**Hand-over after the visit to the earthquake research institute**

The institute needs a small scientific satellite with antennas. From low orbit it will record electric and magnetic fields, plasma and energetic particles, to look for disturbances before strong earthquakes. They will take one a year at most. It can't be repaired, so this is a premium product and cost comes last.

**Orbit and power**
- About 500 km up, 95 minutes a turn, up to 36 of them in shadow. One face always looks at the Earth. The Sun stays on the same side of the track, 20 to 30° off the orbit plane.
- 28 V supply, 650 W on average, 900 W at peak, in shadow too.
- 100 m/s in total for orbit upkeep.
- One failed attitude actuator must not end the mission.

**Measuring**
- Electric field at four points, not in one plane, any two at least 6 m apart.
- Search coil and scalar magnetometer at least 3.8 m from the body. Whatever carries them must be magnetically quiet.
- The customer supplies the instruments. The largest, a particle detector, weighs 45 kg, measures 310 x 330 x 420 mm and looks to the zenith through a 260 mm square window.

**Launch and handling**
- At most 820 kg, fuelled.
- 937 mm clamp-band adapter: lip 945.26 mm across, 15° flank, centring recess and clocking pin.
- Folded, it stays inside a cylinder of 3.2 m diameter about the launch axis. Beside the adapter, parts may reach 0.4 m behind the separation plane.
- 8 g along the launch axis and 4 g across it.
- It is lifted with M12 hoist rings. Any two lifting points must bear twice its weight.

On the ground, whatever unfolds may be opened on rigs that carry its weight. In orbit everything must open once and stay open.

# The design

## What decides the size

The field points have to be far apart and the launch space is short. So the body is a box of 1,430 x 1,450 x 1,440 mm, and everything long folds against it or shoots out of it.

| Choice | Taken | Alternative | Why the alternative loses |
|---|---|---|---|
| Solar cells | wing of three panels, 45 strings | two panels, 30 strings | 606 W on average before losses; 650 W are needed |
| Magnetic sensor arms | three hinged links | two links | at 3.8 m they end about 0.45 m behind the separation plane; 0.4 m is allowed |
| Electric probes | spring strip that winds itself into a tube | four more arms of three links | 12 more hinges, and four more stacks on faces that carry instruments |
| Load path | two shear walls and a deck | tube on the ring's 856 mm bolt circle | gives no flat faces inside; the two walls carry nine units |

## Power from one side

The strings give 45 x 34 V x 1 A = 1,530 W. The wing is canted 13° toward the Sun's side, so light arrives at most 17° off square: 1,463 W. Over 59 sunlit minutes of 95 that averages 909 W before losses. The regulator is rated at 1,200 W, which limits the average to 745 W. An uncanted wing would lose 13% with the Sun 30° off. Two 40 Ah batteries hold 2,240 Wh, and 900 W through a 36-minute shadow takes 540 Wh, or 24%.

The opposite side is shaded and carries 1.0 of the 2.2 m² of radiator.

## From the ring into two walls

Four solid pads in the base stand between the launch ring and tapered posts, which are bonded between the shear walls' skins. With 730 kg centred 0.69 m above the posts' feet, 8 g puts 14.3 kN on each post. The 4 g across, acting diagonally, adds 23.4 kN on the worst one. Those 38 kN over 33,000 mm² of bond make 1.1 MPa.

Four hoist posts sit in the side walls. Two of them bear 7.2 kN each, which is 0.44 MPa in the bond and 53 MPa in the skins.

The 45 kg detector hangs on the zenith panel and is also screwed to the deck.

## Arms that open once

All 13 hinges share one tongue, pin, spring, damper and latch. The spring has 2.6 mm wire and 13 coils of 34 mm mean diameter. Ed⁴/(64Dn) gives 0.31 N·m/rad. It is wound 115° past the open position, so it never goes slack. The latch pin's taper wedges in a slightly smaller hole and draws the tongue onto its stop.

| Axis | Needed | Available |
|---|---|---|
| Wing root, 103° | up to 0.29 N·m for its cable, an estimate to be tested | 0.63 N·m open, 1.2 folded |
| Boom roots, 90° | hinge and cable drag, to be measured | 0.63 N·m open, 1.1 folded |
| Panel folds, boom elbows and wrists, 180° | hinge and cable drag, to be measured | 0.63 N·m open, 1.6 folded, per hinge; a panel fold has two |
| Wing drive | about 14 kg·m², as the cant carries the panels off the axis, brought to 1°/s in 1 s: 0.24 N·m, plus drag | 16 N·m, 19 at peak |
| Wheels | sunlight at 7 µPa on 5.7 m² of wing, 3.4 m out, for 59 minutes: 0.5 N·m·s an orbit; air drag to be added | about 17 N·m·s in the rim at 4,300 rpm; 0.14 N·m |
| Probe booms | drag of rollers and cord, to be measured | the strip's own spring force |

Aramid strands over pulleys keep the wing's folds in step. Eleven ties hold wing and booms for launch, and thermal knives cut them. Each of a boom's three saddles has two conical seats 50 mm apart with a 3 kN tie between them, so a stack stays shut to 3 kN x 25 mm = 75 N·m. A single 15 mm seat would open at 22.

The folded magnetometer boom overhangs its last saddle by 0.67 m. An outrigger therefore holds it near the tip.

Each probe's strip lies coiled in a cup and shoots out by 4 m. A cord ends the stroke and a flyweight brake limits the speed. The balls then stand 7.1 to 9.6 m apart.

## Turning and steering

A stepper, a 49:1 gearhead and a 34:200 gear pair give 288:1, or 0.006° a step. At 19 N·m the teeth carry 317 N at 60 mm radius. That is about 140 MPa at the pinion's tooth root, which suits hardened 420 stainless, as that yields above 1,000 MPa. Two preloaded 7008 bearings carry the hollow shaft, and a slip ring passes the power.

Three wheels stand on the main axes. A fourth is skewed, with a nearly equal share on each, so it can replace any one of them. Three torque rods unload them.

## Propellant

At 220 s of specific impulse, 42 kg of hydrazine give 2,158 x ln(730/688) = 128 m/s. They fill 42 of about 60 litres, so the pressure falls from 20 bar to about 6. The domes' membrane stress is 2 MPa x 238 / (2 x 2.28) = 104 MPa. Hydrazine freezes at 2 °C, so tank, lines and valves have heaters and lagging.

## Leads across moving joints

The wing's 10 mm cable crosses the root hinge in a free arch of at least 45 mm radius when open. It lies square to the hinge axis and 70 mm beside the hinge's middle, so folding only bends it. Boom leads run inside the tubes and loop round the hinges. Each probe's lead runs inside its strip.

## Pieces for one satellite a year

No dies or moulds pay at this volume. Shapes follow the bar, plate, sheet and tube that can be bought.

| Pieces | Material | Process and what it asks |
|---|---|---|
| Body panels | 7075 skins, bought honeycomb cores | laser-cut skins; holes 2 mm over size, because inserts scatter |
| Launch ring | 7075 | milled from one plate, from both sides |
| Forks, tongues, yoke fittings | 7075 | milled; pin and latch holes in one set-up |
| Collars, saddles | 6061 | milled, hard anodised |
| Boom and yoke tubes | carbon fibre | bought, bonded to metal ends |
| Pins, wheel shafts, flywheels | stainless 303 | turned |
| Drive gears | stainless 420 | hobbed, hardened |
| Tank domes | titanium grade 2 | spun in two stages |
| Probe brackets | 5052 | laser-cut and bent |
| Probe balls | 6061, graphite coat | turned halves, pressed together |

Avionics, instruments, batteries, bearings, gear motor, valves, thrusters and probe strips are bought.

## Closing the box

1. Base, launch ring and propulsion, then shear walls and deck.
2. Nadir, zenith, wing and radiator panels, each with its units mounted while it lies open.
3. The ram panel last. Until then its opening and the deck's hand holes give access to the plugs.
4. Blankets, outside instruments, probes, booms and wing, with rigs carrying the weight.

For refolding, each latch is drawn back and parked with a wire.

## Check against the brief

| Target | Verdict |
|---|---|
| 650 W average, 900 W peak, 28 V | met on paper: 745 W average through the regulator, before losses; at 650 W the battery must return 72% of its charge, and lithium-ion returns over 90%; 24% of the battery in shadow |
| 100 m/s | met at 220 s: 128 m/s |
| One actuator lost | met for the wheels by layout; control with a torque rod or a thruster lost is to be tested |
| Probes 6 m apart, not in one plane | met: 7.1 m at the closest, and the base's ball is 6.5 m off the plane of the other three |
| Sensors 3.8 m out | met: coil 4.4 m, scalar magnetometer 4.8 m |
| Magnetically quiet arms | to be tested: springs are 316 and pins 303, and cold work can magnetise both |
| Detector and its window | met: drawn at 310 x 330 x 420 mm, with 260 mm square clear through the zenith panel |
| 820 kg | met: 730 kg |
| 937 mm adapter | met for the lip, 945.26 mm, and the 15° flank; the 890 mm recess and 8 mm pin hole are to be compared with the adapter's drawing |
| 3.2 m cylinder | met: 2.8 m, at the tail of the Earth-face probe |
| 0.4 m behind the separation plane | met: 0.34 m, at the magnetometer boom's tip |
| 8 g and 4 g | not shown yet: 1.1 MPa is the thrust posts' mean, without the peaks at the bonds' ends. If 8 g can also pull, 38 kN put 650 MPa on an M10 screw, above grade 8.8's yield of 640, so grade 12.9 must be ordered, which yields at 1,080. Peaks, preload and thread must be settled first, then the whole tested on a shaker |
| Lifting | skins hold: 53 MPa, where 7075 yields at about 500; the bonds' peak stress and a slanted pull are to be calculated; proof lift to be done |
| Opens once and stays open | to be tested on the rigs |
| Cost | not costed |

Weak spots:
- Cables cross the three panel folds without clips, and their bends when folded are unproved. Clips and bend radii must be drawn before release.
- The wing has one motor and no spare. This stays open: either a second drive motor is added, or the buyer must say whether a stopped wing may end the mission.
- About 2.2 m² of radiator at 20 °C shed some 780 W before sunlight and fittings are counted. So 900 W is a peak, and the heat balance needs a vacuum test. At 650 W the margin is 130 W; the Earth's infrared takes some 110 W of it, and sunlight on the wing's side more than the rest. So the radiators must grow or run warmer, and by how much has to be calculated before that test.
- The flat at each tank pole sees about 180 MPa if taken as a clamped disc, so the tank needs a proof test.

design.py (build123d, millimetres) builds the pieces and their assembly, and ends with product, the parts list, where each made piece names the folder of its shop programs. Its other words: bodies: what moves as one, the first standing still; joins: how the copies of a body hold; joints: a tree, each at 0 in the pose drawn; stops: copies that meet at the end of a range; couples: gears, screws, belts and cables; springs: their two ends; cables: drawn only; order: each copy with the way it comes from, and how far; show: about six seconds of the product at work; stands: false if it is held, hung or bolted down; slings: cloth or cord fast to two bodies; yearly: how many are made in a year; spec: the ratings, loads, sizes and flows of such a product; drives: what moves each axis; tools: tool points with their payload; balances: it walks, flies, swims or balances. Part 1 of 5:

FILE: design.py
"""+z is the zenith face, -z looks at the Earth, -x leads in flight, +x carries the launch ring, +y the wing and -y the radiators."""

import math
from collections import defaultdict
from contextlib import contextmanager
from functools import cache

from build123d import *


# ---------------------------------------------------------------- body
BODY = (1430, 1450, 1440)
LIFT = 5535  # height of the body's middle over the lowest sensor's tip
BLANKET, PANEL, SKIN = 5, 25, 0.76
OUT_X, OUT_Y, OUT_Z = (size / 2 - BLANKET for size in BODY)
IN_X, IN_Y, IN_Z = (half - PANEL for half in (OUT_X, OUT_Y, OUT_Z))
DECK_X, WALL_Y, NOTCH = -120, 330, 40  # middle planes of the deck and the shear walls, their corner notches
DECK_FRONT, DECK_BACK = DECK_X - PANEL / 2, DECK_X + PANEL / 2
WALL_X, WALL_LENGTH = (DECK_BACK + IN_X) / 2, IN_X - DECK_BACK
CLEAT, CLEAT_WALL, CLEAT_LENGTH, CLEAT_HOLE, CLEAT_STATIONS = 38.1, 7.938, 1290, 22, range(-595, 596, 170)
SUNK_D, SUNK_DEPTH, EDGE_INSERT = 10, 5.5, 16  # counterbore and depth of the potted inserts
SUNK_BORE = 6.5  # a sunk screw floats in its insert, so that a row as long as a cleat finds its threads
DECK_STATIONS, EDGE_STATIONS, WALL_STATIONS = (-480, 0, 480), (-480, -160, 160, 480), range(-300, 301, 100)
CORE, POTTING = PANEL - 2 * SKIN, 0.1  # a fitting in a core has adhesive all round
SKIN_ROOM = 2  # a skin is cut apart from its core, so its holes are this much wider than what passes through them
RING_D, RING_RECESS, RING_FLANK, RING_LIP = 945.26, (890, 3), 15, 6  # 937 clamp-band interface: lip, centring recess, flank and edge
RING_WEB_D, RING_BORE, RING_FOOT_BORE, RING_HEIGHT, RING_FOOT, RING_BOLT_D, RING_BOLTS = 892, 876, 832, 72, 12, 856, 48
RING_FILLET, RING_KEY_R, RING_KEY = 10, 458, (8, 6)  # under the flank; seat of the adapter's clocking pin
RING_CLEAR = 7  # for M6, ISO 273 coarse
THRUST_POST, THRUST_PAD, THRUST_BOLT, THRUST_THREAD = (80, 30, 300), 70, 10, 22  # foot, head and length of a post
HOIST_FLAP = (42, 38)  # closes the blanket over a post once the last lift is done
HOIST_POST, HOIST_V, HOIST_BOLT, HOIST_THREAD = (36, 90, 120), 340, 12, 24  # nose, root and bonded length of a post; M12 for a swivel hoist ring
SWITCH_R, SWITCH_D, SWITCH_LONG, PLUNGER_D, PLUNGER_PROUD, PLUNGER_STROKE = 453, 12, 40, 5, 4, 5
VENT_D, VENT_RIM, VENTS = 110, 130, ((-570, 150), (570, 150))  # in the base; under 0.3 kPa in ascent
HAND_HOLE, HAND_HOLE_V = 130, 190  # in the deck, on each side of a junction
PITCH = {2.5: 0.45, 3: 0.5, 4: 0.7, 5: 0.8, 6: 1.0, 8: 1.25, 10: 1.5, 12: 1.75}
CLEAR = {2.5: 2.9, 3: 3.4, 4: 4.5, 5: 5.5, 6: 6.6, 10: 11}
HEAD = {2.5: 4.5, 3: 5.5, 4: 7, 5: 8.5, 6: 10, 10: 16}  # ISO 4762
PORT, TRUNK_PORT, SLEEVE_WALL, FLANGE = 10, 22, 0.8, 6  # cable holes in a panel, their sleeves, and the thickness of turned feet
TRUNK_D, TRUNK_AT = 16, (230, 24)  # where the trunk passes the deck, beside the junctions
MOUTH = (7, 8)  # of the keyed socket in a panel's port
UNDER, GLUE_GAP = 0.01, 0.025  # a dowel's seat is reamed under size; a bonded peg has room on each side
DOWEL, DOWEL_OUT = 3, 8  # a locating dowel, and how far it stands out of the piece that it is pressed in
DOWEL_SLIP = 3.03  # the drive head's dowel holes are reamed over size, so that the root fork's two dowels slide in together

# ---------------------------------------------------------------- hinge: z along the pin, the tongue points to +x and folds toward +y
OFFSET, KNUCKLE, HALF_GAP, SHANK_END, SHANK_HIGH, NECK_Y = 25, 20, 42, 92, 22, -7
BACK_Y = -OFFSET - SHANK_HIGH / 2
TONGUE, SLOT, FORK = 12, 12.2, 28
SHANK_HOLES, SHANK_DOWELS, LEAD_IN = (58, 80), (52, 86), 0.4
STOP_Y, STOP_LIFT, STOP_THREAD = -29, 0.5, 9  # the stop screw stands off its seat, and is set until the latch wedges at its depth
SLOT_X = -KNUCKLE - 3 - STOP_LIFT
PIN_D, PIN_END, FLAT_X, FLAT_Z, PIN_BUSH = 8, -56, 3.2, -30, 10  # bush ISO 3547 8 x 10 x 12
PIN_HEAD, PIN_HEAD_HIGH, SPRING_CAP_D, SPRING_CAP_THICK, SPRING_CAP_BORE = 13, 6, 38, 5, 6.1
LATCH_Y, LATCH_D, LATCH_SEAT, LATCH_LONG, LATCH_BITE, LATCH_STROKE = -15, 6, 9, 20, 4, 4.5
LATCH_HOLE, LATCH_SHIFT, LATCH_SLOPE = 5.8, 0.1, 0.1  # the tongue's hole lies a little toward the fold, so that the taper drives the tongue onto its stop
KNOB_D, KNOB_GAP, PARKING_HOLE, LATCH_PLAY = 12, 1.5, 1.2, 0.08
WIRE, COIL_R, COIL_TURNS, COIL_PITCH, COIL_Z, LEG, PRELOAD = 2.6, 17, 13, 2.7, -19, 36, 115
POST_X, POST_D, FORK_POST, TONGUE_POST = 30, 5, 50, 30
POST_Y = -COIL_R - WIRE / 2 - POST_D / 2
DAMPER_D, DAMPER_CORE, DAMPER_ARM, LATCH_GUIDE = 27, 16, (9, 2.5), 3.2
FOOT_X, FOOT_THICK, FOOT_SIZE, FOOT_HOLES = -50, 8, (72, 60), (56, 44)

# ---------------------------------------------------------------- wing: x along it, y toward the Sun, z across
ROOT_Y, ROOT_Z, CANT = 810, 46, 13
YOKE, WING_LONG, WING_WIDE, WING_THICK, WING_SKIN = 625, 1250, 1530, 22, 0.3
WING_PITCH = WING_LONG + 2 * HALF_GAP
STRINGS, STRING_PITCH, STRING_SIZE = 15, 102, (1226, 78, 0.6)
TUBE_D, TUBE_WALL = 31.75, 1.5
APEX, ELBOW_BACK, YOKE_PLATE, SOCKET_D, SOCKET_FROM, SOCKET_TO = 106, sum(SHANK_HOLES) / 2, 38.1, 32, 32, 67
ARM_ANGLE = math.degrees(math.atan2(YOKE - ELBOW_BACK - APEX, WING_WIDE / 2))
ARM_LENGTH = math.hypot(YOKE - ELBOW_BACK - APEX, WING_WIDE / 2)
COLLAR_R, COLLAR_LONG, LUG, LUG_WIDE, TIE_HOLE = 19, 24, 28, 18, 8
TIP_LUG = 34  # of the collar at the fluxgate boom's tip, whose post stands beside the boom's plane
CONE_D, CONE_HIGH, CONE_ANGLE, CONE_RELIEF = 15, 3, 30, 0.3  # cup and cone at every face of a hold-down; the flats stay apart
HOLD_Z = 4.5 * STRING_PITCH  # the ties pass between two lanes of cells
HOLD_X = APEX + HOLD_Z * math.tan(math.radians(ARM_ANGLE)) - LUG / math.cos(math.radians(ARM_ANGLE))
HOLD_SPAN = WING_PITCH - 2 * (YOKE - HOLD_X)
HOLD_DOWN_Z = (ROOT_Z + HOLD_X, ROOT_Z + HOLD_X - HOLD_SPAN)
BUSH_D, BUSH_FLANGE, CABLE_Z, DIODE_BOX = 18, 23, 620, (60, 40, 10)
POST_BODY, POST_BORE, POST_CROWN, RELEASE_D, RELEASE_LONG = 30, 16, 8, 22, 38
OUTRIGGER = (63.5, 50.8, 3.175)  # box section that carries the fluxgate boom's tip post beyond the body
POSTS = {  # height, flange, bolt circle, screws
    "Yoke post": (ROOT_Y - OUT_Y, 100, 84, 4),
    "Wing post": (ROOT_Y - OUT_Y + 2 * OFFSET, 100, 84, 4),
    "Tip post": (4 * OFFSET - FOOT_X - OUTRIGGER[1], 56, 43, 4),
}

# ---------------------------------------------------------------- the wing's synchroniser, in the frame of a hinge
STRAND, SHEATH, GROOVE, GROOVE_DEEP, PULLEY_THICK, NIPPLE = 1.5, 4, 3.15, 1.5, 6, (3, 4)  # a strand's nipple sits in a hole in the groove's floor
FOLD_PULLEY, PULLEY_HOLES = 45, ((-13, 4), (13, 4))
PULLEYS = {  # the groove's floor, and where the two strands are anchored
    "Fold pulley": (FOLD_PULLEY, (225, 315)),
    "Root pulley": (round((FOLD_PULLEY + STRAND) * 180 / (90 + CANT) - STRAND, 1), (180, 300)),
}
SHEATH_STOP, SHEATH_FOOT, SHEATH_HIGH, SHEATH_Y, SHEATH_RIM = (48, 88, 96), 4, 17, (0, 9), 4.5  # x of its foot's end, and of its wall's two faces
ADJUSTER, TURNBUCKLE = (14, 14), (60, 36)  # the lengths of thread and head; overall and of the sleeve

# ---------------------------------------------------------------- wing drive: z outward, 0 at the wall's outer face
MODULE, WHEEL_TEETH, PINION_TEETH, BACKLASH, HEAD_RATIO = 0.6, 200, 34, 0.05, 49
GEAR_CENTRES = MODULE * (WHEEL_TEETH + PINION_TEETH) / 2
DRIVE_BEARING = (40, 68, 15)  # 7008
DRIVE_FLANGE, DRIVE_BOLT_D, DRIVE_CASE, DRIVE_ROOM, DRIVE_NOSE, COVER_BOLT_D = 214, 202, 190, 172, 84, 181
NOSE_Z, FLOOR_Z, COVER_Z, COVER_THICK, COVER_PILOT = 12, -33, -70, 6.35, 2
SHAFT_BORE, SHAFT_END, SHAFT_FLANGE, SHAFT_TOP, PILOT_D = 20, -64, 90, 22, 30
HUB_END, GEAR_Z, KEY = -53, (-48, -38), (6, 6, 16)
TAB_WASHER, TAB_SLOT, SPACER_RING = 1.25, (7, 3.5), 47  # MB8, and its slot in the thread
HEAD_SCREWS = [(x, y) for x in (-29, 29) for y in (-10, 18)]
HEAD_WIDE, HEAD_THIN, HEAD_END = 72, 10, 34
MOTOR_D, MOTOR_PILOT, MOTOR_BOLT_D, GEARHEAD_LONG, STEPPER_LONG = 42, 22, 32, 45, 40
SLIP_PILOT, SLIP_BOLT_D, SLIP_LONG, ZERO_X, MAGNET_SEAT, PINION_BORE = 36, 68, 100, -50, (6.1, 3), 8

# ---------------------------------------------------------------- hinged booms
PLUG_STEP, PLUG_SHOULDER, PLUG_END, PLUG_BORE = 118, 124, 156, 8
BOOMS = {  # distances root to elbow, elbow to wrist, wrist to the tube's end; hold-down stations from the root; those with a catcher
    "Coil boom": ((1400, 1440, 1380), (180, 740, 1220), (180, 740, 1220)),
    "Fluxgate boom": ((1520, 1500, 1630), (410, 690, 1100), (410, 1100)),
}
TIP_STATION = 1635  # the fluxgate boom's last hold-down lies beyond its elbow, and takes the outer segment alone
OUTRIGGER_ENDS, OUTRIGGER_ROWS, OUTRIGGER_BOLT, OUTRIGGER_PORT = (-490, 32), (-475, -380, -350), 40, -430  # from the tip post
CONE_SPAN, BOOM_COLLAR = 50, (68, 20)  # between the two seats of a hold-down; a collar's width and length
SADDLE_THICK, SADDLE_FOOT, SADDLE_BOLTS = 30, (98, 64), (82, 48)  # across the boom and along it
CABLE_ASIDE = 7  # in a tube the cables are laced beside the ties' sleeves
COIL_ROOT, FLUXGATE_ROOT = (-585, 640), (-645, 633)  # on the radiator and on the nadir panel
FLUXGATES, SEAT_BOLT = (810, 1260), 52
CATCHER_D, CATCHER_LONG, CATCHER_HOLE, CATCHER_BORE, CATCHER_DEEP = 15.875, 120, 5, 12.5, 96
BOOM_CLEAR = 70  # the elbow swings with the root folded so far

# ---------------------------------------------------------------- probe booms: z along the boom, 0 at the bracket's face
PROBE_LONG, STROKE, BALL_D, BALL_WALL, LAP_D, LAP = 4500, 4000, 60, 2.5, 57.6, 4
PROBES = {  # panel, place, heading, side of the boom's electronics
    "A": ("Zenith", (385, -50), 0, 1),
    "B": ("Ram", (-475, 425), 88, 1),
    "C": ("Nadir", (-555, -310), -96, 1),
    "D": ("Base", (-335, -545), 180, -1),
}
BRACKETS = {"Zenith bracket": (45, 82), "Ram bracket": (44, 82), "Nadir bracket": (27, 150), "Base bracket": (0, 110)}  # elevation, height of the face
SHEET, BEND_R, BRACKET_WIDE, BRACKET_TOP, BRACKET_DEEP, BRACKET_FOOT = 4.76, 6, 170, 76, 115, 30
BRACKET_TOE, FOOT_SCREWS, FOOT_SCREW_OUT, FOOT_SCREW_END = 18, 4, 19, 12  # a cheek's lowest edge, and the screws of each foot
END_D, END_THICK, END_SPIGOT, CAGE_D, ROD_D, ROD_LONG, STUD = 168, 8, 5, 146, 15.875, 185, 28
CAN_D, CAN_WALL, GUIDE_BORE, ROD_THREAD = 114.3, 2, 40, STUD - END_THICK + 2
GUIDE, GUIDE_THICK, GUIDE_WINDOW, ROLLER_D, ROLLER_WAIST, ROLLER_X, ROLLER_PIN = 128, 19.05, (66, 25), 18, 14, 19.2, 4
GUIDE_Z = 2 * (END_THICK + ROD_LONG)
ANCHOR_TOP, STORE_D, STORE_DEEP = 12, 36, 150  # the cup in which the coil lies: 120 cm3 round the tip rod for 63 cm3 of strip
STRIP_ROOT, STRIP_TIP, STRIP_WALL, STRIP_NOSE = 24, 16.3, 0.2, 24  # the innermost turn stands out of the coil by its nose
FERRULE_D, FERRULE_LAP, FERRULE_NECK, RIVET_D, RIVET_HOLE = 19, 20, 10, 2.4, 2.5
TIP_SEAT_D, TIP_SEAT_BORE, TIP_SEAT_THICK, TIP_SEAT_BOLT, TIP_SEAT_THREAD = 50, 25, 8, 38, 10
TIP_COLLAR = GUIDE_Z + GUIDE_THICK + TIP_SEAT_THICK + STROKE
TIP_ROD_D, TIP_ROD_WALL, TIP_ROD_Z, TIP_PILOT, TIP_BOSS = 15.875, 1, ANCHOR_TOP + 4 + STROKE, 7.5, 16
TIP_BACK, STUB_D, STUB_WALL, STUB_SOCKET, CORD_BORE, ROLLER_BORE = TIP_COLLAR - 50, 7.938, 1, 8.1, 6, 4.2
PULLER_X, PULLER_LONG, PULLER_BOLT, PULLER_THREAD = 45, 38, 30, 8
REEL_D, REEL_LONG, REEL_FLANGE, REEL_BOLT, CORD_D, CORD_END = 70, 40, (96, 4), 84, 4.5, 20
BOOM_BOX = (160, 140)  # ahead of the bracket and to its side

# ---------------------------------------------------------------- reaction wheel: z up from the mounting face
WHEEL_D, WHEEL_BASE, WHEEL_BOLT_D, SEAL_D, SEAL_CORD = 308, 10, 294, 278, 2
LEDGE_D, LEDGE_Z, TOWER_D, TOWER_Z, CAP_BOLT_D = 108, 16, 70, 62, 62
STATOR, STATOR_Z, ROTOR_D, AXLE_D = (54, 36, 18), 28, 35, 21
WHEEL_BEARING, BEARING_Z = (17, 35, 10), (10, 60)  # 7003, face to face: each bears 10 kN along the axis, 290 g of the rotor
RIM_D, RIM_BORE, RIM_Z, HUB_Z, WEB, HUB_D, HUB_BORE, SPOKES, SPOKE, TRIM_HOLES = 250, 222, (38, 70), (76, 88), 4, 28, 12, 6, 16, 24
HUB_KEY, HUB_THREAD = (4, 4, 8), 10
HOOD_D, HOOD_Z, HOOD_FLAT, HOOD_SHEET, PLUG_Z, HOOD_PLUG_D, PINCH_D = 260, (80, 104), 70, 1.9, 26, 16, 6
WHEEL_BOARD, WHEEL_BOARD_BOLT_D, PCB = (176, 74), 90, 1.6
SKEW_CHAIR = (35, 150, 330, 160, 200)  # rise, height, width, top, depth

# ---------------------------------------------------------------- propulsion: z inward from the base's inner face
TANK_R, TANK_SHEET, TANK_POLE, TANK_BOLT_D, TANK_HOLE = 238, 2.28, 25, 530, 16
GIRTH, GIRTH_R, GIRTH_LUG, WELD_LIP, LIP_FILLET, TANK_VANE = 6.35, 247, 40, 8, 1.5, (38, 0.61)
FOIL_THICK, FOIL_ZONE, TANK_BLANKET_R, TANK_BLANKET_HOLE = 0.3, (25, 55), 242, 90  # a tank heater lies between two angles from the pole
WRAP, BAND_LONG, BAND_Z, BOOT, HEATER_LEAD = 2, 20, (12, 57), (64, 55, 48), 2  # a heater with its lagging; outside, bore and height of a valve's boot
TANK_DEPTH = math.sqrt(TANK_R**2 - TANK_POLE**2)
MANIFOLD_Z, VALVE_LONG, PIPE_Z, PIPE_D, PIPE_BEND, THRUSTER_R = 55, 50, 40, 6.35, 15, 300
NECK_D, NECK_LONG, NECK_PORT, NECK_FLOOR = 26, 26, 16, 20
STRUT_D, STRUT_LONG, STRUT_THREAD = 25.4, 436, 14
LOOP_X, LOOP_Z = 90, 128  # the outlet's loop takes the tank's growth and the scatter of its height
SERVICE_AT, GAS_Y, CLIP_Z = (80, -540), -295, (130, 380)  # the service valves stand on the base, outside the launch ring
STAY, STAY_LENGTH, STAY_BOLTS = 63.5, 100, (30, 70)  # the wall's screws: above the lug, and apart
NECK_BORE, MANIFOLD_BORE, PIPE_BORE, PIPE_SOCKET_D, TRANSDUCER = 6, 8, 4, 6.5, (22, 60)

# ---------------------------------------------------------------- electronics
TRAY, TRAY_ROOM, TRAY_FLOOR, TRAY_LEDGE, TRAY_BOLTS, LID = (200, 140, 24), (170, 134), 2.5, (12, 8), (185, 110), 1.9
CARD, CARD_BOLTS, TRAY_NOTCH, TRAY_BOSS = (166, 132), (154, 104), 57, 8
SOCKET, SOCKET_BOLT, SOCKET_BACK, SOCKET_EAR, SOCKET_SHELL = (53.1, 12.3, 12.5), 47.1, 9.12, 3, (38.3, 6.6, 8.3)  # D-sub 25, IEC 60807
STACKS = {  # panel, place, turn, boards from the bottom up
    "Interface stack": ("Deck", (-400, 0), 90, ("Interface board",) * 3),
    "Processor stack": ("Deck", (400, 0), -90, ("Converter board", "Processor board", "Processor board")),
    "Mechanism stack": ("Wing", (-470, 550), 0, ("Release board", "Stepper board", "Release board")),
}
UNIT_FOOT, UNIT_EAR, SOCKET_Z, RUN = 6, 15, 26, 26
UNITS = {  # what is bought, case, grams
    "Battery": ("lithium-ion battery 28 V 40 Ah with protection and thermistors", (300, 220, 170), 15000),
    "Power regulator": ("power control unit 28 V 1200 W with current limiters", (310, 220, 200), 18000),
    "Power distributor": ("power distribution unit 28 V", (260, 220, 130), 7000),
    "Data transmitter": ("X-band transmitter 28 V 60 W", (260, 220, 110), 6000),
    "Transponder": ("S-band transponder 28 V 25 W", (220, 180, 110), 4200),
    "Main computer": ("on-board computer 28 V 20 W", (280, 220, 170), 10000),
    "Attitude computer": ("attitude control computer 28 V 25 W", (280, 220, 170), 10000),
    "Recorder": ("solid-state recorder 160 Gbit 28 V 30 W", (300, 220, 190), 13000),
    "Payload data unit": ("payload data handling unit 28 V 25 W", (280, 220, 180), 11000),
    "Navigation receiver": ("GNSS receiver 28 V 10 W", (220, 160, 110), 4000),
    "Thermal controller": ("heater controller 28 V", (280, 160, 150), 6500),
    "Remote terminal": ("remote terminal unit 28 V 10 W", (280, 220, 150), 8500),
    "Propulsion electronics": ("thruster and torquer drive unit 28 V 40 W", (260, 220, 140), 7500),
    "Gyro unit": ("fibre-optic gyro unit 28 V 15 W", (200, 180, 120), 5000),
    "Particle spectrometer": ("high-energy particle spectrometer 28 V 15 W", (300, 220, 230), 21000),
    "Particle analyser": ("low-energy particle analyser 28 V 10 W", (300, 220, 180), 13000),
    "Coil electronics": ("search-coil magnetometer electronics 28 V 8 W", (260, 200, 140), 7000),
    "Fluxgate electronics": ("magnetometer electronics 28 V 8 W", (260, 200, 140), 7000),
    "Occultation receiver": ("GNSS occultation receiver 28 V 20 W", (280, 220, 140), 8500),
    "Beacon transmitter": ("three-band beacon transmitter 28 V 15 W", (280, 160, 160), 7500),
    "Plasma electronics": ("plasma analyser electronics 28 V 12 W", (440, 200, 100), 9000),
    "Langmuir electronics": ("Langmuir probe electronics 28 V 5 W", (220, 160, 100), 4000),
    "Antenna combiner": ("five-way antenna combiner with low-noise amplifier 5 V", (620, 60, 40), 1500),
}
SOCKET_BLOCK, SOCKET_PITCH = (70, 12, 22), 100
LEADS = {"Power regulator": (10, 6), "Power distributor": (8, 8)}  # cables to the junction, each with a socket of its own; other units have one of 6
BUS_CABLE = 10  # bears 45 A with its return, at 2.9 A/mm2
JUNCTION, JUNCTION_Y, TORQUER, LANE = (110, 140, 52), 520, (600, 40), 330
HEAT_PIPE, HEAT_PIPE_U, HEAT_PIPE_ROWS = (1140, 20), 20, (-450, -150, 150, 450)  # in the radiator's core, under each row of units

# ---------------------------------------------------------------- the wing cable's service loop, in the frame of the root hinge
CLIP_WIDE, CLIP_WALL, CLIP_TAB, CLIP_REACH, CLIP_THREAD = 12, 2, 1, 15, 13  # a P-clip: band, band with cushion, both tabs, screw to cable
CLIP_R, CLIP_EDGE = BUS_CABLE / 2 + CLIP_WALL, 8  # the cable's middle over a clip's seat; the seat's rim round the screw's middle
SERVICE_Z, SERVICE_R, SERVICE_TOP = 70, 45, 14  # the loop's plane, beyond the latch's knob; radius and crest of its arch
FEED_BEND, HUB_CLIP_X, ARM_TURN_X = 36, 110, 150  # the fixed bends before the head's clip; the hub's clip; where the cable turns onto the arm

# ---------------------------------------------------------------- what stands on the faces
WINDOW, WINDOW_AT, DETECTOR = 260, (-293, 478), (310, 330, 420)
DETECTOR_PADS, DETECTOR_PAD = [(y, z) for y in (-110, -30, 50, 130) for z in (-400, -90)], 24  # toward the deck
TRACKER_AT, TRACKER_TURNS, TRACKER_RISE = (-478, 52), (-140, -90, -40), 33
FACET, TRACKER_HEAD, TRACKER_BOLT, LENS_BOLT_D = 135, (76, 70), 66, 64
TRACKER_FOOT, TRACKER_HIGH, TRACKER_PLAN = 8, 108, (138, 132, 55)  # reach, half width and back
BAFFLE_D, BAFFLE_WALL, BAFFLE_CONE, BAFFLE_LONG, VANES, VANE_BORE, VANE_THICK = 152.4, 2, 55, 180, (65, 120, 176), 116, 0.91
MAST_LONG, MAST_FLANGE, MAST_BOLT, MAST_THREAD, MAST_SOCKET = 150, 80, 64, 20, 18
CUPS = {"Helix base": (92, 76, 60, 46, 36), "Langmuir base": (64, 50, 36, 44, 19.2)}  # flange, bolt circle, body, height, socket
CUP_SOCKET = 24
BOSS_D, BOSS_HIGH, KEY_HOLE, BLOCK, BLOCK_BOLT = 50, 30, 6, (64, 40, 36), 44
RAIL, RAIL_BOLT, SPACER_D, SPACER_HIGH = (410, 25.4, 15.875), 260, 36, 20
BATTEN, BATTEN_BOLT = (540, 31.75, 12.7), 480
SHADE, SHADE_THICK, SHADE_HOLES = [(0, 0, 4), (190, 0, 4), (190, -30, 4), (56, -30, 6), (56, -104, 4), (0, -104, 4)], 19.05, [(28, -70), (160, -15)]
FRAME_AT, FRAME_BAR, FRAME_SPAN, FRAME_SPINE, FRAME_THICK, FRAME_BOLT = (-80, 175), (450, 76), 730, 140, 4.76, 380
FRAME_CLEAR = 6  # for M5: the frame's screws float, as its corners lie far apart
PATCHES, PATCH_PITCH, PATCH, SPINE_BOLT = 5, 122, (104, 84, 12), 100
PLASMA_AT, PLASMA_PLATE, GRID_D, GRID_PITCH, PLASMA_BOLTS = (-318, -488), (520, 270, 12.7), 112, 164, (490, 240)
PLASMA_UNIT_ASIDE, COMBINER_ASIDE = 190, 110  # inside, each unit stands clear of its sensors' sockets
BACK_SOCKETS = {  # on the side away from a unit's lane
    "Power regulator": (-SOCKET_PITCH, 0, SOCKET_PITCH), "Power distributor": (0,), "Battery": (SOCKET_PITCH,),
    "Plasma electronics": tuple(k * GRID_PITCH for k in (-1, 0, 1)), "Antenna combiner": tuple((k - (PATCHES - 1) / 2) * PATCH_PITCH for k in range(PATCHES)),
}
LANGMUIR_AT, LANGMUIR_D, LANGMUIR_LONG = ((525, -51), (525, -455)), 19.05, 380
BOXES = {"Digital sun sensor": (90, 110, 50), "Boom electronics": (110, 100, 110), "Fan telescope": (690, 60, 26),
         "Arming plug": (80, 50, 30), "Data antenna": (300, 300, 70)}
EYE, EYE_BOLT = ((88, 0, 6), (56, 0, 30)), 72
BOSSES = {"Zenith": [(150, 430), (200, -78), (8, -598), (6, -656)], "Ram": [(575, -565)], "Radiator": [(610, -120)]}
TARGETS = {"Zenith": [(425, -325)], "Nadir": [(-668, 520)]}
BLOCKS = {"Zenith": [(-8, 632, 90), (-95, 290, 90), (575, -230, 90)], "Ram": [(-270, 630, 0)], "Radiator": [(-350, 570, 0)]}
RADIATORS = {  # windows in the blankets: left, right, bottom, top
    "Radiator": [(-44, 640, 270, 670), (40, 525, -70, 70), (-44, 660, -670, -250), (-660, -510, -670, 440), (-560, -150, 340, 670),
                 (-520, -270, 60, 350)],
    "Ram": [(-425, 510, 295, 600)],
    "Zenith": [(580, 642, -670, -544)],
    "Wing": [(-640, 50, 120, 660), (-640, 50, -660, -120), (230, 540, -660, -120)],  # 0.9 m2 right behind the computers
}
SEAM_AT, SEAM = -95, (6, 1400)  # the radiator's blanket parts here, between the payload bay and the platform

UP = (Align.CENTER, Align.CENTER, Align.MIN)
DOWN = (Align.CENTER, Align.CENTER, Align.MAX)


def sin(angle):
    return math.sin(math.radians(angle))


def cos(angle):
    return math.cos(math.radians(angle))


def circle_of(d, count, start=0):
    return [(d / 2 * cos(start + 360 * k / count), d / 2 * sin(start + 360 * k / count)) for k in range(count)]


def corners(long, wide):
    return [(x * long / 2, y * wide / 2) for x in (-1, 1) for y in (-1, 1)]


def frame(origin, z, x=None):
    return Location(Plane(origin=origin, x_dir=x, z_dir=z))


def outline(points, plane=Plane.XY):
    """A closed sketch; a third number rounds that corner."""
    with BuildSketch(plane) as sketch:
        Polygon(*[p[:2] for p in points], align=None)
        for x, y, radius in (p for p in points if len(p) > 2):
            fillet(sketch.vertices().sort_by_distance((x, y, 0))[0], radius)
    return sketch.sketch


def half_section(points):
    """The sketch of a turned piece from (radius, z); a third number chamfers that corner."""
    path = []
    for before, here, after in zip(points[-1:] + points[:-1], points, points[1:] + points[:1]):
        corner = Vector(here[:2])
        ends = [corner + (Vector(other[:2]) - corner).normalized() * here[2] for other in (before, after)] if len(here) > 2 else [corner]
        path += [(end.X, end.Y) for end in ends]
    return outline(path, Plane.XZ)


def tap_drill_depth(d, depth):
    return depth + 3 * PITCH[d]


@cache
def tapped(d, depth):
    """A blind tapped hole that goes down from z = 0, with the rest of its tap drill."""
    core, deep = (d - PITCH[d]) / 2, tap_drill_depth(d, depth)
    with BuildPart() as hole:
        revolve(half_section([(0, 0), (d / 2, 0), (d / 2, -depth), (core, -depth), (core, -deep), (0, -deep - 0.6 * core)]), Axis.Z)
    return hole.part


@cache
def dowel_hole(d=DOWEL):
    """A blind reamed hole for a dowel's free end, down from z = 0, with its drill's point."""
    r, deep = d / 2, DOWEL_OUT + 1
    with BuildPart() as hole:
        revolve(half_section([(0, 0), (r, 0), (r, -deep), (r - 0.1, -deep), (r - 0.1, -deep - 0.6), (0, -deep - 0.6 * (r + 0.9))]), Axis.Z)
    return hole.part


def gear_outline(teeth, z):
    """Involute teeth of 20 degrees, each flank one arc."""
    pitch_r = MODULE * teeth / 2
    base, tip, root = pitch_r * cos(20), pitch_r + MODULE, pitch_r - 1.25 * MODULE

    def flank(r, middle, side):
        pressure = math.acos(min(base / r, 1))
        half = (math.pi * MODULE / 2 - BACKLASH) / (2 * pitch_r) + math.tan(math.radians(20)) - math.radians(20) - math.tan(pressure) + pressure
        angle = 360 * middle / teeth + side * math.degrees(half)
        return r * cos(angle), r * sin(angle), z

    edges = []
    for k in range(teeth):
        rise, fall = [flank(r, k, -1) for r in (root, pitch_r, tip)], [flank(r, k, 1) for r in (tip, pitch_r, root)]
        edges += [Edge.make_three_point_arc(*rise), Edge.make_line(rise[-1], fall[0]), Edge.make_three_point_arc(*fall),
                  Edge.make_line(fall[-1], flank(root, k + 1, -1))]
    return Face(Wire(edges))


def spun_section(mandrel, thickness):
    """The wall that lies outside a mandrel's line."""
    with BuildSketch(Plane.XZ) as sketch:
        with BuildLine():
            add(mandrel)
            offset(amount=thickness, side=Side.RIGHT)
        make_face()
    return sketch.sketch


# ================================================================ structure
SAT = Pos(0, 0, LIFT)
PANELS = {  # the outer skin's outer face with z outward, width, height
    "Base": (SAT * frame((OUT_X, 0, 0), (1, 0, 0), (0, 1, 0)), 2 * OUT_Y, 2 * OUT_Z),
    "Ram": (SAT * frame((-OUT_X, 0, 0), (-1, 0, 0), (0, -1, 0)), 2 * OUT_Y, 2 * OUT_Z),
    "Zenith": (SAT * frame((0, 0, OUT_Z), (0, 0, 1), (1, 0, 0)), 2 * IN_X, 2 * IN_Y),
    "Nadir": (SAT * frame((0, 0, -OUT_Z), (0, 0, -1), (1, 0, 0)), 2 * IN_X, 2 * IN_Y),
    "Wing": (SAT * frame((0, OUT_Y, 0), (0, 1, 0), (-1, 0, 0)), 2 * IN_X, 2 * OUT_Z),
    "Radiator": (SAT * frame((0, -OUT_Y, 0), (0, -1, 0), (1, 0, 0)), 2 * IN_X, 2 * OUT_Z),
    "Deck": (SAT * frame((DECK_FRONT, 0, 0), (-1, 0, 0), (0, -1, 0)), 2 * IN_Y, 2 * IN_Z),
    "Sun wall": (SAT * frame((WALL_X, WALL_Y + PANEL / 2, 0), (0, 1, 0), (-1, 0, 0)), WALL_LENGTH, 2 * IN_Z),
    "Shade wall": (SAT * frame((WALL_X, -WALL_Y - PANEL / 2, 0), (0, -1, 0), (1, 0, 0)), WALL_LENGTH, 2 * IN_Z),
}
BLANKETS = {"Base": BODY[1:], "Ram": BODY[1:], "Zenith": (2 * OUT_X, 2 * OUT_Y), "Nadir": (2 * OUT_X, 2 * OUT_Y),
            "Wing": (2 * OUT_X, BODY[2]), "Radiator": (2 * OUT_X, BODY[2])}

# What each panel needs for the things that it carries; the layout further down fills these.
inserts = defaultdict(list)  # (u, v, thread)
sunk_holes = defaultdict(list)  # (u, v)
edge_inserts = defaultdict(list)  # places, z out of the edge
ports = defaultdict(list)  # (u, v, diameter)
dowel_seats = defaultdict(list)  # (u, v)
potted = defaultdict(list)  # the outlines of fittings that lie in the core
windows = defaultdict(list)  # (u, v, width, height)
footprints = defaultdict(list)  # (u, v, turn, (diameter,) or (length, width))


def panel_outline(panel, core):
    """A panel in the flat: the core holds screws, dowels, sockets and sleeves, and the skins clear them all round."""
    _, width, height = PANELS[panel]
    room = 0 if core else SKIN_ROOM
    with BuildSketch() as sketch:
        Rectangle(width, height)
        for u, v, *size in windows[panel]:
            with Locations((u, v)):
                Rectangle(*size, mode=Mode.SUBTRACT)
        holes = [(u, v, d + room) for u, v, d in inserts[panel]]
        holes += [(u, v, d + room if d in LININGS else d) for u, v, d in ports[panel]]
        holes += [(u, v, SUNK_BORE if core else SUNK_D + room) for u, v in sunk_holes[panel]]
        holes += [(u, v, DOWEL + room) for u, v in dowel_seats[panel]]
        for d in {hole[2] for hole in holes}:
            with Locations(*[hole[:2] for hole in holes if hole[2] == d]):
                Circle(d / 2, mode=Mode.SUBTRACT)
        for fitting in potted[panel] if core else ():
            add(offset(fitting, POTTING, kind=Kind.INTERSECTION, mode=Mode.PRIVATE), mode=Mode.SUBTRACT)
    return sketch.sketch


@cache
def make_skin(panel):
    with BuildPart() as skin:
        extrude(panel_outline(panel, core=False), SKIN)
    return skin.part


@cache
def make_core(panel):
    with BuildPart() as core:
        extrude(Pos(0, 0, -SKIN) * panel_outline(panel, core=True), -CORE)
        if sunk_holes[panel]:
            with Locations(*sunk_holes[panel]):
                Hole(SUNK_D / 2, SUNK_DEPTH)
        if edge_inserts[panel]:
            with Locations(*edge_inserts[panel]):
                Hole(2.5, EDGE_INSERT)
    return core.part


@cache
def make_blanket(panel, in_ring=False):
    """The base has two: one round the launch ring and one inside it."""
    with BuildPart() as blanket:
        with BuildSketch():
            Rectangle(*BLANKETS[panel])
            if in_ring:
                Circle(RING_FOOT_BORE / 2 - 2, mode=Mode.INTERSECT)
            elif panel == "Base":
                Circle(RING_D / 2 + 2, mode=Mode.SUBTRACT)
            if panel == "Radiator":
                with Locations((SEAM_AT, 0)):
                    RectangleRounded(*SEAM, 2, mode=Mode.SUBTRACT)
            for left, right, bottom, top in RADIATORS.get(panel, []):
                with Locations(((left + right) / 2, (bottom + top) / 2)):
                    Rectangle(right - left, top - bottom, mode=Mode.SUBTRACT)
            for u, v, turn, size in footprints[panel]:
                with Locations(Pos(u, v) * Rot(0, 0, turn)):
                    if len(size) == 1:
                        Circle(size[0] / 2 + 2, mode=Mode.SUBTRACT)
                    else:
                        RectangleRounded(size[0] + 4, size[1] + 4, 2, mode=Mode.SUBTRACT)
        extrude(amount=BLANKET)
    return blanket.part


CLEAT_HOLES = [frame(at + (z,), way) for z in CLEAT_STATIONS for at, way in (((CLEAT_HOLE, 0), (0, -1, 0)), ((0, CLEAT_HOLE), (-1, 0, 0)))]


def angle_section(leg):
    return outline([(0, 0), (leg, 0), (leg, CLEAT_WALL), (CLEAT_WALL, CLEAT_WALL), (CLEAT_WALL, leg), (0, leg)])


@cache
def make_edge_cleat():
    with BuildPart() as cleat:
        extrude(angle_section(CLEAT), CLEAT_LENGTH / 2, both=True)
        with Locations(*CLEAT_HOLES):
            Hole(2.5, CLEAT_WALL + 1)
    return cleat.part


THRUST_HOLES = corners(2 * WALL_Y, 2 * round(math.sqrt((RING_BOLT_D / 2) ** 2 - WALL_Y**2), 1))  # where the shear walls cross the bolt circle
RING_HOLES = [hole for hole in circle_of(RING_BOLT_D, RING_BOLTS, 180 / RING_BOLTS) if min(math.dist(hole, other) for other in THRUST_HOLES) > THRUST_PAD / 2]
SWITCH_HOLES = circle_of(2 * SWITCH_R, 2)
RING_FLANK_Z = RING_HEIGHT - RING_LIP - (RING_D - RING_WEB_D) / 2 * sin(RING_FLANK) / cos(RING_FLANK)
RING_LIP_DEEP = RING_HEIGHT - RING_FLANK_Z + RING_FILLET


@cache
def make_launch_ring():
    recess, floor = RING_RECESS[0] / 2, RING_HEIGHT - RING_RECESS[1]
    with BuildPart() as ring:
        revolve(outline([(RING_FOOT_BORE / 2, 0), (RING_WEB_D / 2, 0), (RING_WEB_D / 2, RING_FLANK_Z, RING_FILLET), (RING_D / 2, RING_HEIGHT - RING_LIP),
                         (RING_D / 2, RING_HEIGHT), (recess, RING_HEIGHT), (recess, floor), (RING_BORE / 2, floor), (RING_BORE / 2, RING_FOOT),
                         (RING_FOOT_BORE / 2, RING_FOOT)], Plane.XZ), Axis.Z)
        for holes, d in ((RING_HOLES, RING_CLEAR), (THRUST_HOLES, CLEAR[THRUST_BOLT])):
            with Locations(*holes):
                Hole(d / 2, RING_FOOT)
        with Locations(*[(x, y, RING_HEIGHT) for x, y in SWITCH_HOLES]):
            Hole(SWITCH_D / 2, RING_LIP_DEEP)  # M12 x 1
        with Locations((0, RING_KEY_R, RING_HEIGHT)):
            Hole(RING_KEY[0] / 2, RING_KEY[1])
    return ring.part


def post_outline():
    foot, head, long = THRUST_POST
    return outline([(0, -foot / 2), (long, -head / 2, 6), (long, head / 2, 6), (0, foot / 2)])


THRUST_HOLE = frame((0, 0, CORE / 2), (-1, 0, 0))


@cache
def make_thrust_post():
    """Bonded between a shear wall's skins, it stands over the ring's web and takes the launch loads into the wall."""
    with BuildPart() as post:
        extrude(post_outline(), CORE)
        with Locations(THRUST_HOLE):
            add(tapped(THRUST_BOLT, THRUST_THREAD), mode=Mode.SUBTRACT)
    return post.part


@cache
def make_thrust_pad():
    """Solid metal in the base's core, between the ring and a thrust post."""
    bore = CLEAR[THRUST_BOLT] / 2
    with BuildPart() as pad:
        revolve(half_section([(bore, 0), (THRUST_PAD / 2, 0, 0.5), (THRUST_PAD / 2, CORE, 0.5), (bore, CORE)]), Axis.Z)
    return pad.part


def hoist_outline():
    nose, root, long = HOIST_POST
    return outline([(-PANEL, -nose / 2), (long, -root / 2, 6), (long, root / 2, 6), (-PANEL, nose / 2)])


HOIST_HOLE = frame((-PANEL, 0, CORE / 2), (-1, 0, 0))


@cache
def make_hoist_post():
    """Bonded between a side wall's skins; its nose stands in a notch of the ram panel, flush outside, and a hoist ring seats on it.
    Two of the four bear twice the satellite's weight: 7.2 kN each is 0.45 MPa in the bond and 53 MPa in the skins."""
    with BuildPart() as post:
        extrude(hoist_outline(), CORE)
        with Locations(HOIST_HOLE):
            add(tapped(HOIST_BOLT, HOIST_THREAD), mode=Mode.SUBTRACT)
    return post.part


def make_hoist_flap():
    return make_block(*HOIST_FLAP, BLANKET, 2)


# ================================================================ hinges
SHANK_TOP, POST_SEAT, DOWEL_SEAT = BACK_Y + SHANK_HIGH, POST_D - UNDER, DOWEL - UNDER
SHANK_PLACES, DOWEL_PLACES = ([(x, -OFFSET) for x in row] for row in (SHANK_HOLES, SHANK_DOWELS))
STOP_HOLE = frame((-KNUCKLE, STOP_Y, 0), (-1, 0, 0))
FOOT_PLACES = [frame((FOOT_X + FOOT_THICK, y, z), (1, 0, 0)) for y, z in corners(*FOOT_HOLES)]
FOOT_DOWELS = [frame((FOOT_X, 0, side * FOOT_HOLES[1] / 2), (-1, 0, 0)) for side in (-1, 1)]


def cheek_outline(back):
    """A fork's cheek: the knuckle, and a heel that reaches back to x = back."""
    tangent = KNUCKLE * cos(45)
    with BuildSketch() as sketch:
        Circle(KNUCKLE)
        Polygon((back, BACK_Y), (2 * tangent + BACK_Y, BACK_Y), (tangent, -tangent), (0, NECK_Y), (back, NECK_Y), align=None)
        fillet(sketch.vertices().sort_by_distance((-KNUCKLE, NECK_Y, 0))[0], 6)
    return sketch.sketch


@cache
def make_fork(footed):
    """The fixed half of a hinge: with a shank like the tongue's, or with a foot that stands on a wall."""
    with BuildPart() as fork:
        extrude(cheek_outline(-HALF_GAP if footed else 1 - HALF_GAP), FORK / 2, both=True)
        if footed:
            with Locations((FOOT_X + FOOT_THICK / 2, 0)):
                Box(FOOT_THICK, *FOOT_SIZE)
            with Locations(*FOOT_PLACES):
                Hole(CLEAR[5] / 2, FOOT_THICK)
            with Locations(*FOOT_DOWELS):
                Hole(DOWEL_SEAT / 2, FOOT_THICK)
        else:
            extrude(outline([(-SHANK_END, BACK_Y, 3), (1 - HALF_GAP, BACK_Y), (1 - HALF_GAP, NECK_Y), (-HALF_GAP - 6, SHANK_TOP, 8),
                             (-SHANK_END, SHANK_TOP, 3)]), TONGUE / 2, both=True)
            with Locations(*[(-x, y) for x, y in SHANK_PLACES]):
                Hole(CLEAR[5] / 2)
            with Locations(*[(-x, y) for x, y in DOWEL_PLACES]):
                Hole(DOWEL_SEAT / 2)
        with Locations((SLOT_X, 0)):
            Box(3 * KNUCKLE, 4 * KNUCKLE, SLOT, align=(Align.MIN, Align.CENTER, Align.CENTER), mode=Mode.SUBTRACT)
        Hole(PIN_D / 2)
        with Locations((0, LATCH_Y)):
            Cylinder(LATCH_SEAT / 2, FORK, align=UP, mode=Mode.SUBTRACT)
        with Locations(*PULLEY_HOLES):
            Cylinder(2, FORK, align=UP, mode=Mode.SUBTRACT)  # M4
        with Locations((-POST_X, POST_Y)):
            Hole(POST_SEAT / 2)
        if footed:
            fillet(fork.edges().filter_by(Axis.Z).sort_by_distance((-HALF_GAP, NECK_Y, 0))[0], 6)
    return fork.part

@cache
def make_hinge_tongue():
    with BuildPart() as tongue:
        with BuildSketch() as sketch:
            Circle(KNUCKLE)
            add(outline([(-KNUCKLE, 0), (-KNUCKLE, BACK_Y), (SHANK_END, BACK_Y, 3), (SHANK_END, SHANK_TOP, 3), (HALF_GAP + 6, SHANK_TOP, 8),
                         (HALF_GAP - 1, NECK_Y), (0, NECK_Y), (0, 0)]))
            fillet(sketch.vertices().sort_by_distance((KNUCKLE, NECK_Y, 0))[0], 6)
        extrude(amount=TONGUE / 2, both=True)
        chamfer(tongue.edges().filter_by(Plane.XY), LEAD_IN)
        Hole(PIN_BUSH / 2)
        with Locations((LATCH_SHIFT, LATCH_Y)):
            Hole(LATCH_HOLE / 2)
        with Locations(*DOWEL_PLACES):
            Hole(DOWEL_SEAT / 2)
        with Locations((POST_X, POST_Y)):
            Hole(POST_SEAT / 2)
        with Locations(*SHANK_PLACES):
            Hole(CLEAR[5] / 2)
        with Locations(STOP_HOLE):
            add(tapped(3, STOP_THREAD), mode=Mode.SUBTRACT)
    return tongue.part


PIN_STUD = PIN_END - 14


@cache
def make_hinge_pin():
    """Its head centres a pulley and its flat holds the damper; it is 0.04 tight in the outer cheek and has 0.04 of play in the tongue's bush."""
    seat, journal, head = PIN_D / 2 + 0.02, PIN_D / 2 - 0.02, PIN_HEAD / 2 - 0.03
    with BuildPart() as pin:
        revolve(half_section([(0, PIN_STUD), (3, PIN_STUD, 0.6), (3, PIN_END), (journal, PIN_END, 0.2), (journal, SLOT / 2), (seat, SLOT / 2 + 0.4),
                              (seat, FORK / 2), (head, FORK / 2), (head, FORK / 2 + PIN_HEAD_HIGH, 0.4), (0, FORK / 2 + PIN_HEAD_HIGH)]), Axis.Z)
        with Locations((FLAT_X, 0, FLAT_Z)):
            Box(PIN_D, PIN_D, FLAT_Z - PIN_STUD, align=(Align.MIN, Align.CENTER, Align.MAX), mode=Mode.SUBTRACT)
    return pin.part


@cache
def make_spring_cap():
    """The nut draws it against the pin's shoulder, so that the cheeks stay free."""
    bore, rim = SPRING_CAP_BORE / 2, SPRING_CAP_D / 2
    with BuildPart() as cap:
        revolve(half_section([(bore, 0), (rim, 0), (rim, SPRING_CAP_THICK, 0.4), (bore, SPRING_CAP_THICK)]), Axis.Z)
    return cap.part


GROOVE_Z, PULLEY_WINDOW = (FORK + PULLEY_THICK) / 2, KNOB_D + 0.5


def nipple_places(name):
    floor, angles = PULLEYS[name]
    return [Rot(0, 0, angle) * frame((floor / 2, 0, PULLEY_THICK / 2), (1, 0, 0)) for angle in angles]


@cache
def make_pulley(name):
    """Screwed to a fork's cheek, over the pin's head and the latch; its two strands lie side by side in the groove."""
    floor, near, far = PULLEYS[name][0] / 2, (PULLEY_THICK - GROOVE) / 2, (PULLEY_THICK + GROOVE) / 2
    rim = floor + GROOVE_DEEP
    with BuildPart() as pulley:
        revolve(half_section([(PIN_HEAD / 2, 0), (rim, 0), (rim, near), (floor, near), (floor, far), (rim, far), (rim, PULLEY_THICK),
                              (PIN_HEAD / 2, PULLEY_THICK)]), Axis.Z)
        with Locations((0, LATCH_Y)):
            Hole(PULLEY_WINDOW / 2)
        with Locations(*PULLEY_HOLES):
            Hole(CLEAR[4] / 2)
        with Locations(*nipple_places(name)):
            Hole(NIPPLE[0] / 2, NIPPLE[1])
            with Locations((0, 0, -NIPPLE[1])):
                Cone(0, NIPPLE[0] / 2, 0.3 * NIPPLE[0], align=DOWN, mode=Mode.SUBTRACT)
    return pulley.part


ADJUSTER_PLACES = [frame((SHEATH_STOP[2], y, GROOVE_Z - TONGUE / 2), (1, 0, 0)) for y in SHEATH_Y]


@cache
def make_sheath_stop():
    """Lies on a tongue's shank, under its screws; each sheath of the root's loop ends in an adjuster in its wall."""
    end, near, far = SHEATH_STOP
    wall = [(far, BACK_Y), (far, SHEATH_Y[1] + SHEATH_RIM), (near, SHEATH_Y[1] + SHEATH_RIM)]
    with BuildPart() as stop:
        extrude(outline([(end, BACK_Y, 3), *wall, (near, SHANK_TOP, 6), (end, SHANK_TOP, 3)]), SHEATH_FOOT)
        extrude(outline([(near, BACK_Y), *wall]), SHEATH_HIGH)
        with Locations(*SHANK_PLACES):
            Hole(CLEAR[5] / 2)
        with Locations(*ADJUSTER_PLACES):
            Hole(2, far - near)  # M4
    return stop.part


COIL_END = COIL_Z - COIL_TURNS * COIL_PITCH


@cache
def make_hinge_spring():
    """A torsion spring that winds tighter as the hinge folds: 0.6 N m open, 1.6 N m folded. The damper's case is its arbor."""
    with BuildPart() as spring:
        with BuildSketch(Plane.XZ):
            with Locations((COIL_R, (COIL_Z + COIL_END) / 2)):
                SlotCenterToCenter(COIL_Z - COIL_END, WIRE, rotation=90)
        revolve(axis=Axis.Z)
        for z, side in ((COIL_Z, 1), (COIL_END, -1)):
            with Locations(frame((0, -COIL_R, z), (side, 0, 0))):
                Cylinder(WIRE / 2 - 0.01, LEG, align=UP)
    return spring.part


LATCH_ROOM = LATCH_LONG - 3


@cache
def make_latch_barrel():
    """z = 0 is the fork's outer face. Bonded in the cheek, it keeps its reamed bore, and leaves the pin 0.05 of play over its dry film;
    the bond bears 3 kN, and the spring pushes with 10 N."""
    seat, deep = LATCH_SEAT / 2 - GLUE_GAP, (SLOT - FORK) / 2 + 0.4
    with BuildPart() as barrel:
        revolve(half_section([(LATCH_D / 2, deep), (seat, deep, 0.4), (seat, 0), (5.5, 0), (5.5, LATCH_LONG, 0.5), (LATCH_GUIDE / 2, LATCH_LONG),
                              (LATCH_GUIDE / 2, LATCH_ROOM), (LATCH_D / 2, LATCH_ROOM)]), Axis.Z)
    return barrel.part


LATCH_NOSE, LATCH_SEAT_Z, LATCH_TAIL = (TONGUE - FORK) / 2 - LATCH_BITE, 2, LATCH_LONG + KNOB_GAP + 6
LATCH_R, LATCH_TIP = (LATCH_D - LATCH_PLAY) / 2, LATCH_HOLE / 2 - LATCH_SHIFT - LATCH_SLOPE * LATCH_BITE
LATCH_TAPER = (LATCH_R - LATCH_TIP) / LATCH_SLOPE
PARKING_PLACE = frame((1.5, 0, LATCH_LONG - LATCH_BITE + PARKING_HOLE / 2 - 0.4), (1, 0, 0))


@cache
def make_latch_pin():
    """It rides on the tongue's side until the hinge is open; then its taper of 6 degrees wedges on the hole's edge, with the knob still clear,
    and locks itself. For folding it is drawn back, and a flagged wire through its tail keeps it so."""
    shoulder = LATCH_ROOM - LATCH_STROKE
    with BuildPart() as pin:
        revolve(half_section([(0, LATCH_NOSE), (LATCH_TIP, LATCH_NOSE), (LATCH_R, LATCH_NOSE + LATCH_TAPER), (LATCH_R, LATCH_SEAT_Z), (2, LATCH_SEAT_Z),
                              (2, shoulder), (1.5, shoulder), (1.5, LATCH_TAIL, 0.3), (0, LATCH_TAIL)]), Axis.Z)
        with Locations(PARKING_PLACE):
            Hole(PARKING_HOLE / 2, 4)
    return pin.part


LATCH_SPRING = dict(wire=0.6, outer=5.6, active_coils=10, free_length=21, fitted_length=LATCH_ROOM - LATCH_SEAT_Z)


@cache
def make_latch_spring():
    return make_tube(LATCH_SPRING["outer"], LATCH_SPRING["wire"], LATCH_SPRING["fitted_length"])


@cache
def make_tube(d, wall, length):
    with BuildPart() as tube:
        Cylinder(d / 2, length, align=UP)
        Hole(d / 2 - wall)
    return tube.part


# ================================================================ wing
def along_arm(t, across, side=1):
    """A point t along a yoke arm from where its axis starts, and across it toward the wing's tip."""
    return t * sin(ARM_ANGLE) + across * cos(ARM_ANGLE), side * (t * cos(ARM_ANGLE) - across * sin(ARM_ANGLE))


def arm_socket(side):
    return frame(along_arm(SOCKET_TO, 0, side), along_arm(1, 0, side))


ARM_HALF = 20
HUB_HOLES, HUB_DOWELS = ([frame((x - APEX, TONGUE / 2, 0), (0, -1, 0)) for x in row] for row in (SHANK_HOLES, SHANK_DOWELS))
ELBOW_HOLES, ELBOW_DOWELS = ([frame((x - ELBOW_BACK, 0, 0), (0, -1, 0)) for x in row] for row in (SHANK_HOLES, SHANK_DOWELS))
CLIP_SCREW_Z = SERVICE_Z - CLIP_REACH
HUB_CLIP = frame((HUB_CLIP_X - APEX, -CLIP_SCREW_Z, -YOKE_PLATE / 2), (0, 0, -1), (0, -1, 0))


@cache
def make_yoke_hub():
    """The arms' axes meet at the origin; the root tongue lies against the lug, and a shoulder beside the aft arm carries the cable's clip."""
    back, lug, face = SHANK_END + 6 - APEX, HALF_GAP + 4 - APEX, TONGUE / 2
    flank = along_arm((back + ARM_HALF * cos(ARM_ANGLE)) / sin(ARM_ANGLE), -ARM_HALF)[1]
    mouth = along_arm(SOCKET_TO, -ARM_HALF, -1)
    with BuildPart() as hub:
        extrude(outline([(ARM_HALF / cos(ARM_ANGLE), 0, 8), along_arm(SOCKET_TO, ARM_HALF), along_arm(SOCKET_TO, -ARM_HALF), (back, flank), (back, face + 12, 6),
                         (lug, face + 12, 3), (lug, face), (back, face, 5.5), (back, mouth[1], 6), mouth,
                         along_arm(SOCKET_TO, ARM_HALF, -1)]), YOKE_PLATE / 2, both=True)
        with Locations(arm_socket(1), arm_socket(-1)):
            Hole(SOCKET_D / 2, SOCKET_TO - SOCKET_FROM)
        with Locations(*HUB_HOLES):
            Hole(2.5, 13)
        with Locations(*HUB_DOWELS):
            Hole(DOWEL / 2, 13)
        with Locations(HUB_CLIP):
            add(tapped(5, CLIP_THREAD), mode=Mode.SUBTRACT)
    return hub.part


@cache
def make_yoke_elbow():
    """The arm's axis starts at the origin, in the face that a hinge's shank lies on."""
    heel = -ARM_HALF / cos(ARM_ANGLE)
    with BuildPart() as elbow:
        extrude(outline([(heel, 0), (-heel, 0), along_arm(SOCKET_TO, ARM_HALF), along_arm(SOCKET_TO, -ARM_HALF), (heel, 12)]), YOKE_PLATE / 2,
                both=True)
        with Locations(arm_socket(1)):
            Hole(SOCKET_D / 2, SOCKET_TO - SOCKET_FROM)
        with Locations(*ELBOW_HOLES):
            add(tapped(5, 10), mode=Mode.SUBTRACT)
        with Locations(*ELBOW_DOWELS):
            add(dowel_hole(), mode=Mode.SUBTRACT)
    return elbow.part


YOKE_TUBE = ARM_LENGTH - 2 * SOCKET_FROM - 1  # 0.5 of adhesive at each end


def make_yoke_tube():
    return make_tube(TUBE_D, TUBE_WALL, YOKE_TUBE)


CONE_SLOPE = sin(CONE_ANGLE) / cos(CONE_ANGLE)
CONE_FOOT, CONE_TOP = CONE_D / 2 + CONE_RELIEF * CONE_SLOPE, CONE_D / 2 - CONE_HIGH * CONE_SLOPE
CUP_DEEP = (CONE_D - TIE_HOLE) / 2 / CONE_SLOPE


def cone_section(r, z):
    """The end of a hold-down's piece that faces up at z, from its rim inward."""
    return [(r, z - CONE_RELIEF), (CONE_FOOT, z - CONE_RELIEF), (CONE_TOP, z + CONE_HIGH), (TIE_HOLE / 2, z + CONE_HIGH)]


@cache
def make_hold_down_collar(lug):
    """Bonded on a tube that is held down by itself, folded in its jig: the cup of its lug sits on a post's cone, and the tie goes through them."""
    with BuildPart() as collar:
        with BuildSketch() as sketch:
            Circle(COLLAR_R)
            with Locations((lug, CONE_RELIEF / 2)):
                Rectangle(LUG_WIDE, 2 * OFFSET - CONE_RELIEF)
            with Locations((lug / 2, 0)):
                Rectangle(lug, 2 * COLLAR_R)
            fillet([v for v in sketch.vertices() if abs(abs(v.Y) - COLLAR_R) < 0.1 and v.X > 1], 5.5)
        extrude(amount=COLLAR_LONG / 2, both=True)
        Hole(SOCKET_D / 2)
        with Locations(frame((lug, CONE_RELIEF - OFFSET, 0), (0, -1, 0))):
            Cone(CONE_FOOT, CONE_TOP, CONE_HIGH + CONE_RELIEF, align=UP)
        with Locations(frame((lug, OFFSET, 0), (0, 1, 0))):
            Cone(TIE_HOLE / 2, CONE_D / 2, CUP_DEEP, align=DOWN, mode=Mode.SUBTRACT)
            Hole(TIE_HOLE / 2, 2 * OFFSET + CONE_HIGH)
    return collar.part


BUSH_PLACES = corners(HOLD_SPAN, 2 * HOLD_Z)
WING_INSERTS, WING_DOWELS = ([frame((end * (WING_PITCH / 2 - x), side * WING_WIDE / 2, 0), (0, side, 0)) for end in (-1, 1) for side in (-1, 1) for x in row]
                             for row in (SHANK_HOLES, SHANK_DOWELS))


@cache
def make_wing_skin():
    with BuildPart() as skin:
        Box(WING_LONG, WING_WIDE, WING_SKIN, align=UP)
        with Locations(*BUSH_PLACES):
            Hole(BUSH_D / 2)
    return skin.part


@cache
def make_wing_core():
    with BuildPart() as core:
        Box(WING_LONG, WING_WIDE, WING_THICK - 2 * WING_SKIN)
        with Locations(*BUSH_PLACES):
            Hole(BUSH_D / 2)
        with Locations(*WING_INSERTS):
            Hole(2.5, EDGE_INSERT)
        with Locations(*WING_DOWELS):
            Hole(DOWEL / 2, DOWEL_OUT + 1)
    return core.part


@cache
def make_panel_bush():
    """Folded, its cup faces the body."""
    seat, back, flange = BUSH_D / 2 - 0.1, -WING_THICK / 2, BUSH_FLANGE / 2
    with BuildPart() as bush:
        revolve(half_section([(TIE_HOLE / 2, CUP_DEEP - OFFSET), (CONE_D / 2, -OFFSET), (flange, -OFFSET, 0.5), (flange, back), (seat, back),
                              *cone_section(seat, OFFSET)]), Axis.Z)
    return bush.part


def post_holes(name):
    *_, bolt, count = POSTS[name]
    return circle_of(bolt, count, 45 * (count > 2))


@cache
def make_post(name):
    """A hold-down's base; the knife that anchors and cuts its tie sits in the pocket underneath."""
    height, flange, *_ = POSTS[name]
    with BuildPart() as post:
        revolve(half_section([(RELEASE_D / 2, 0, 0.5), (flange / 2, 0), (flange / 2, FLANGE, 0.5), (POST_BODY / 2, FLANGE),
                              *cone_section(POST_BODY / 2, height), (TIE_HOLE / 2, height - POST_CROWN), (POST_BORE / 2, height - POST_CROWN),
                              (POST_BORE / 2, RELEASE_LONG), (RELEASE_D / 2, RELEASE_LONG)]), Axis.Z)
        with Locations(*post_holes(name)):
            Hole(CLEAR[5] / 2, 7)
    return post.part


# ================================================================ wing drive
DRIVE_HOLES, COVER_HOLES = circle_of(DRIVE_BOLT_D, 6, 0), circle_of(COVER_BOLT_D, 6, 0)
MOTOR_HOLES = [(x, y + GEAR_CENTRES) for x, y in circle_of(MOTOR_BOLT_D, 4, 45)]
SLIP_HOLES = circle_of(SLIP_BOLT_D, 3, -90)
KEY_Z, COVER_BACK = (FLOOR_Z + HUB_END) / 2, COVER_Z - COVER_THICK
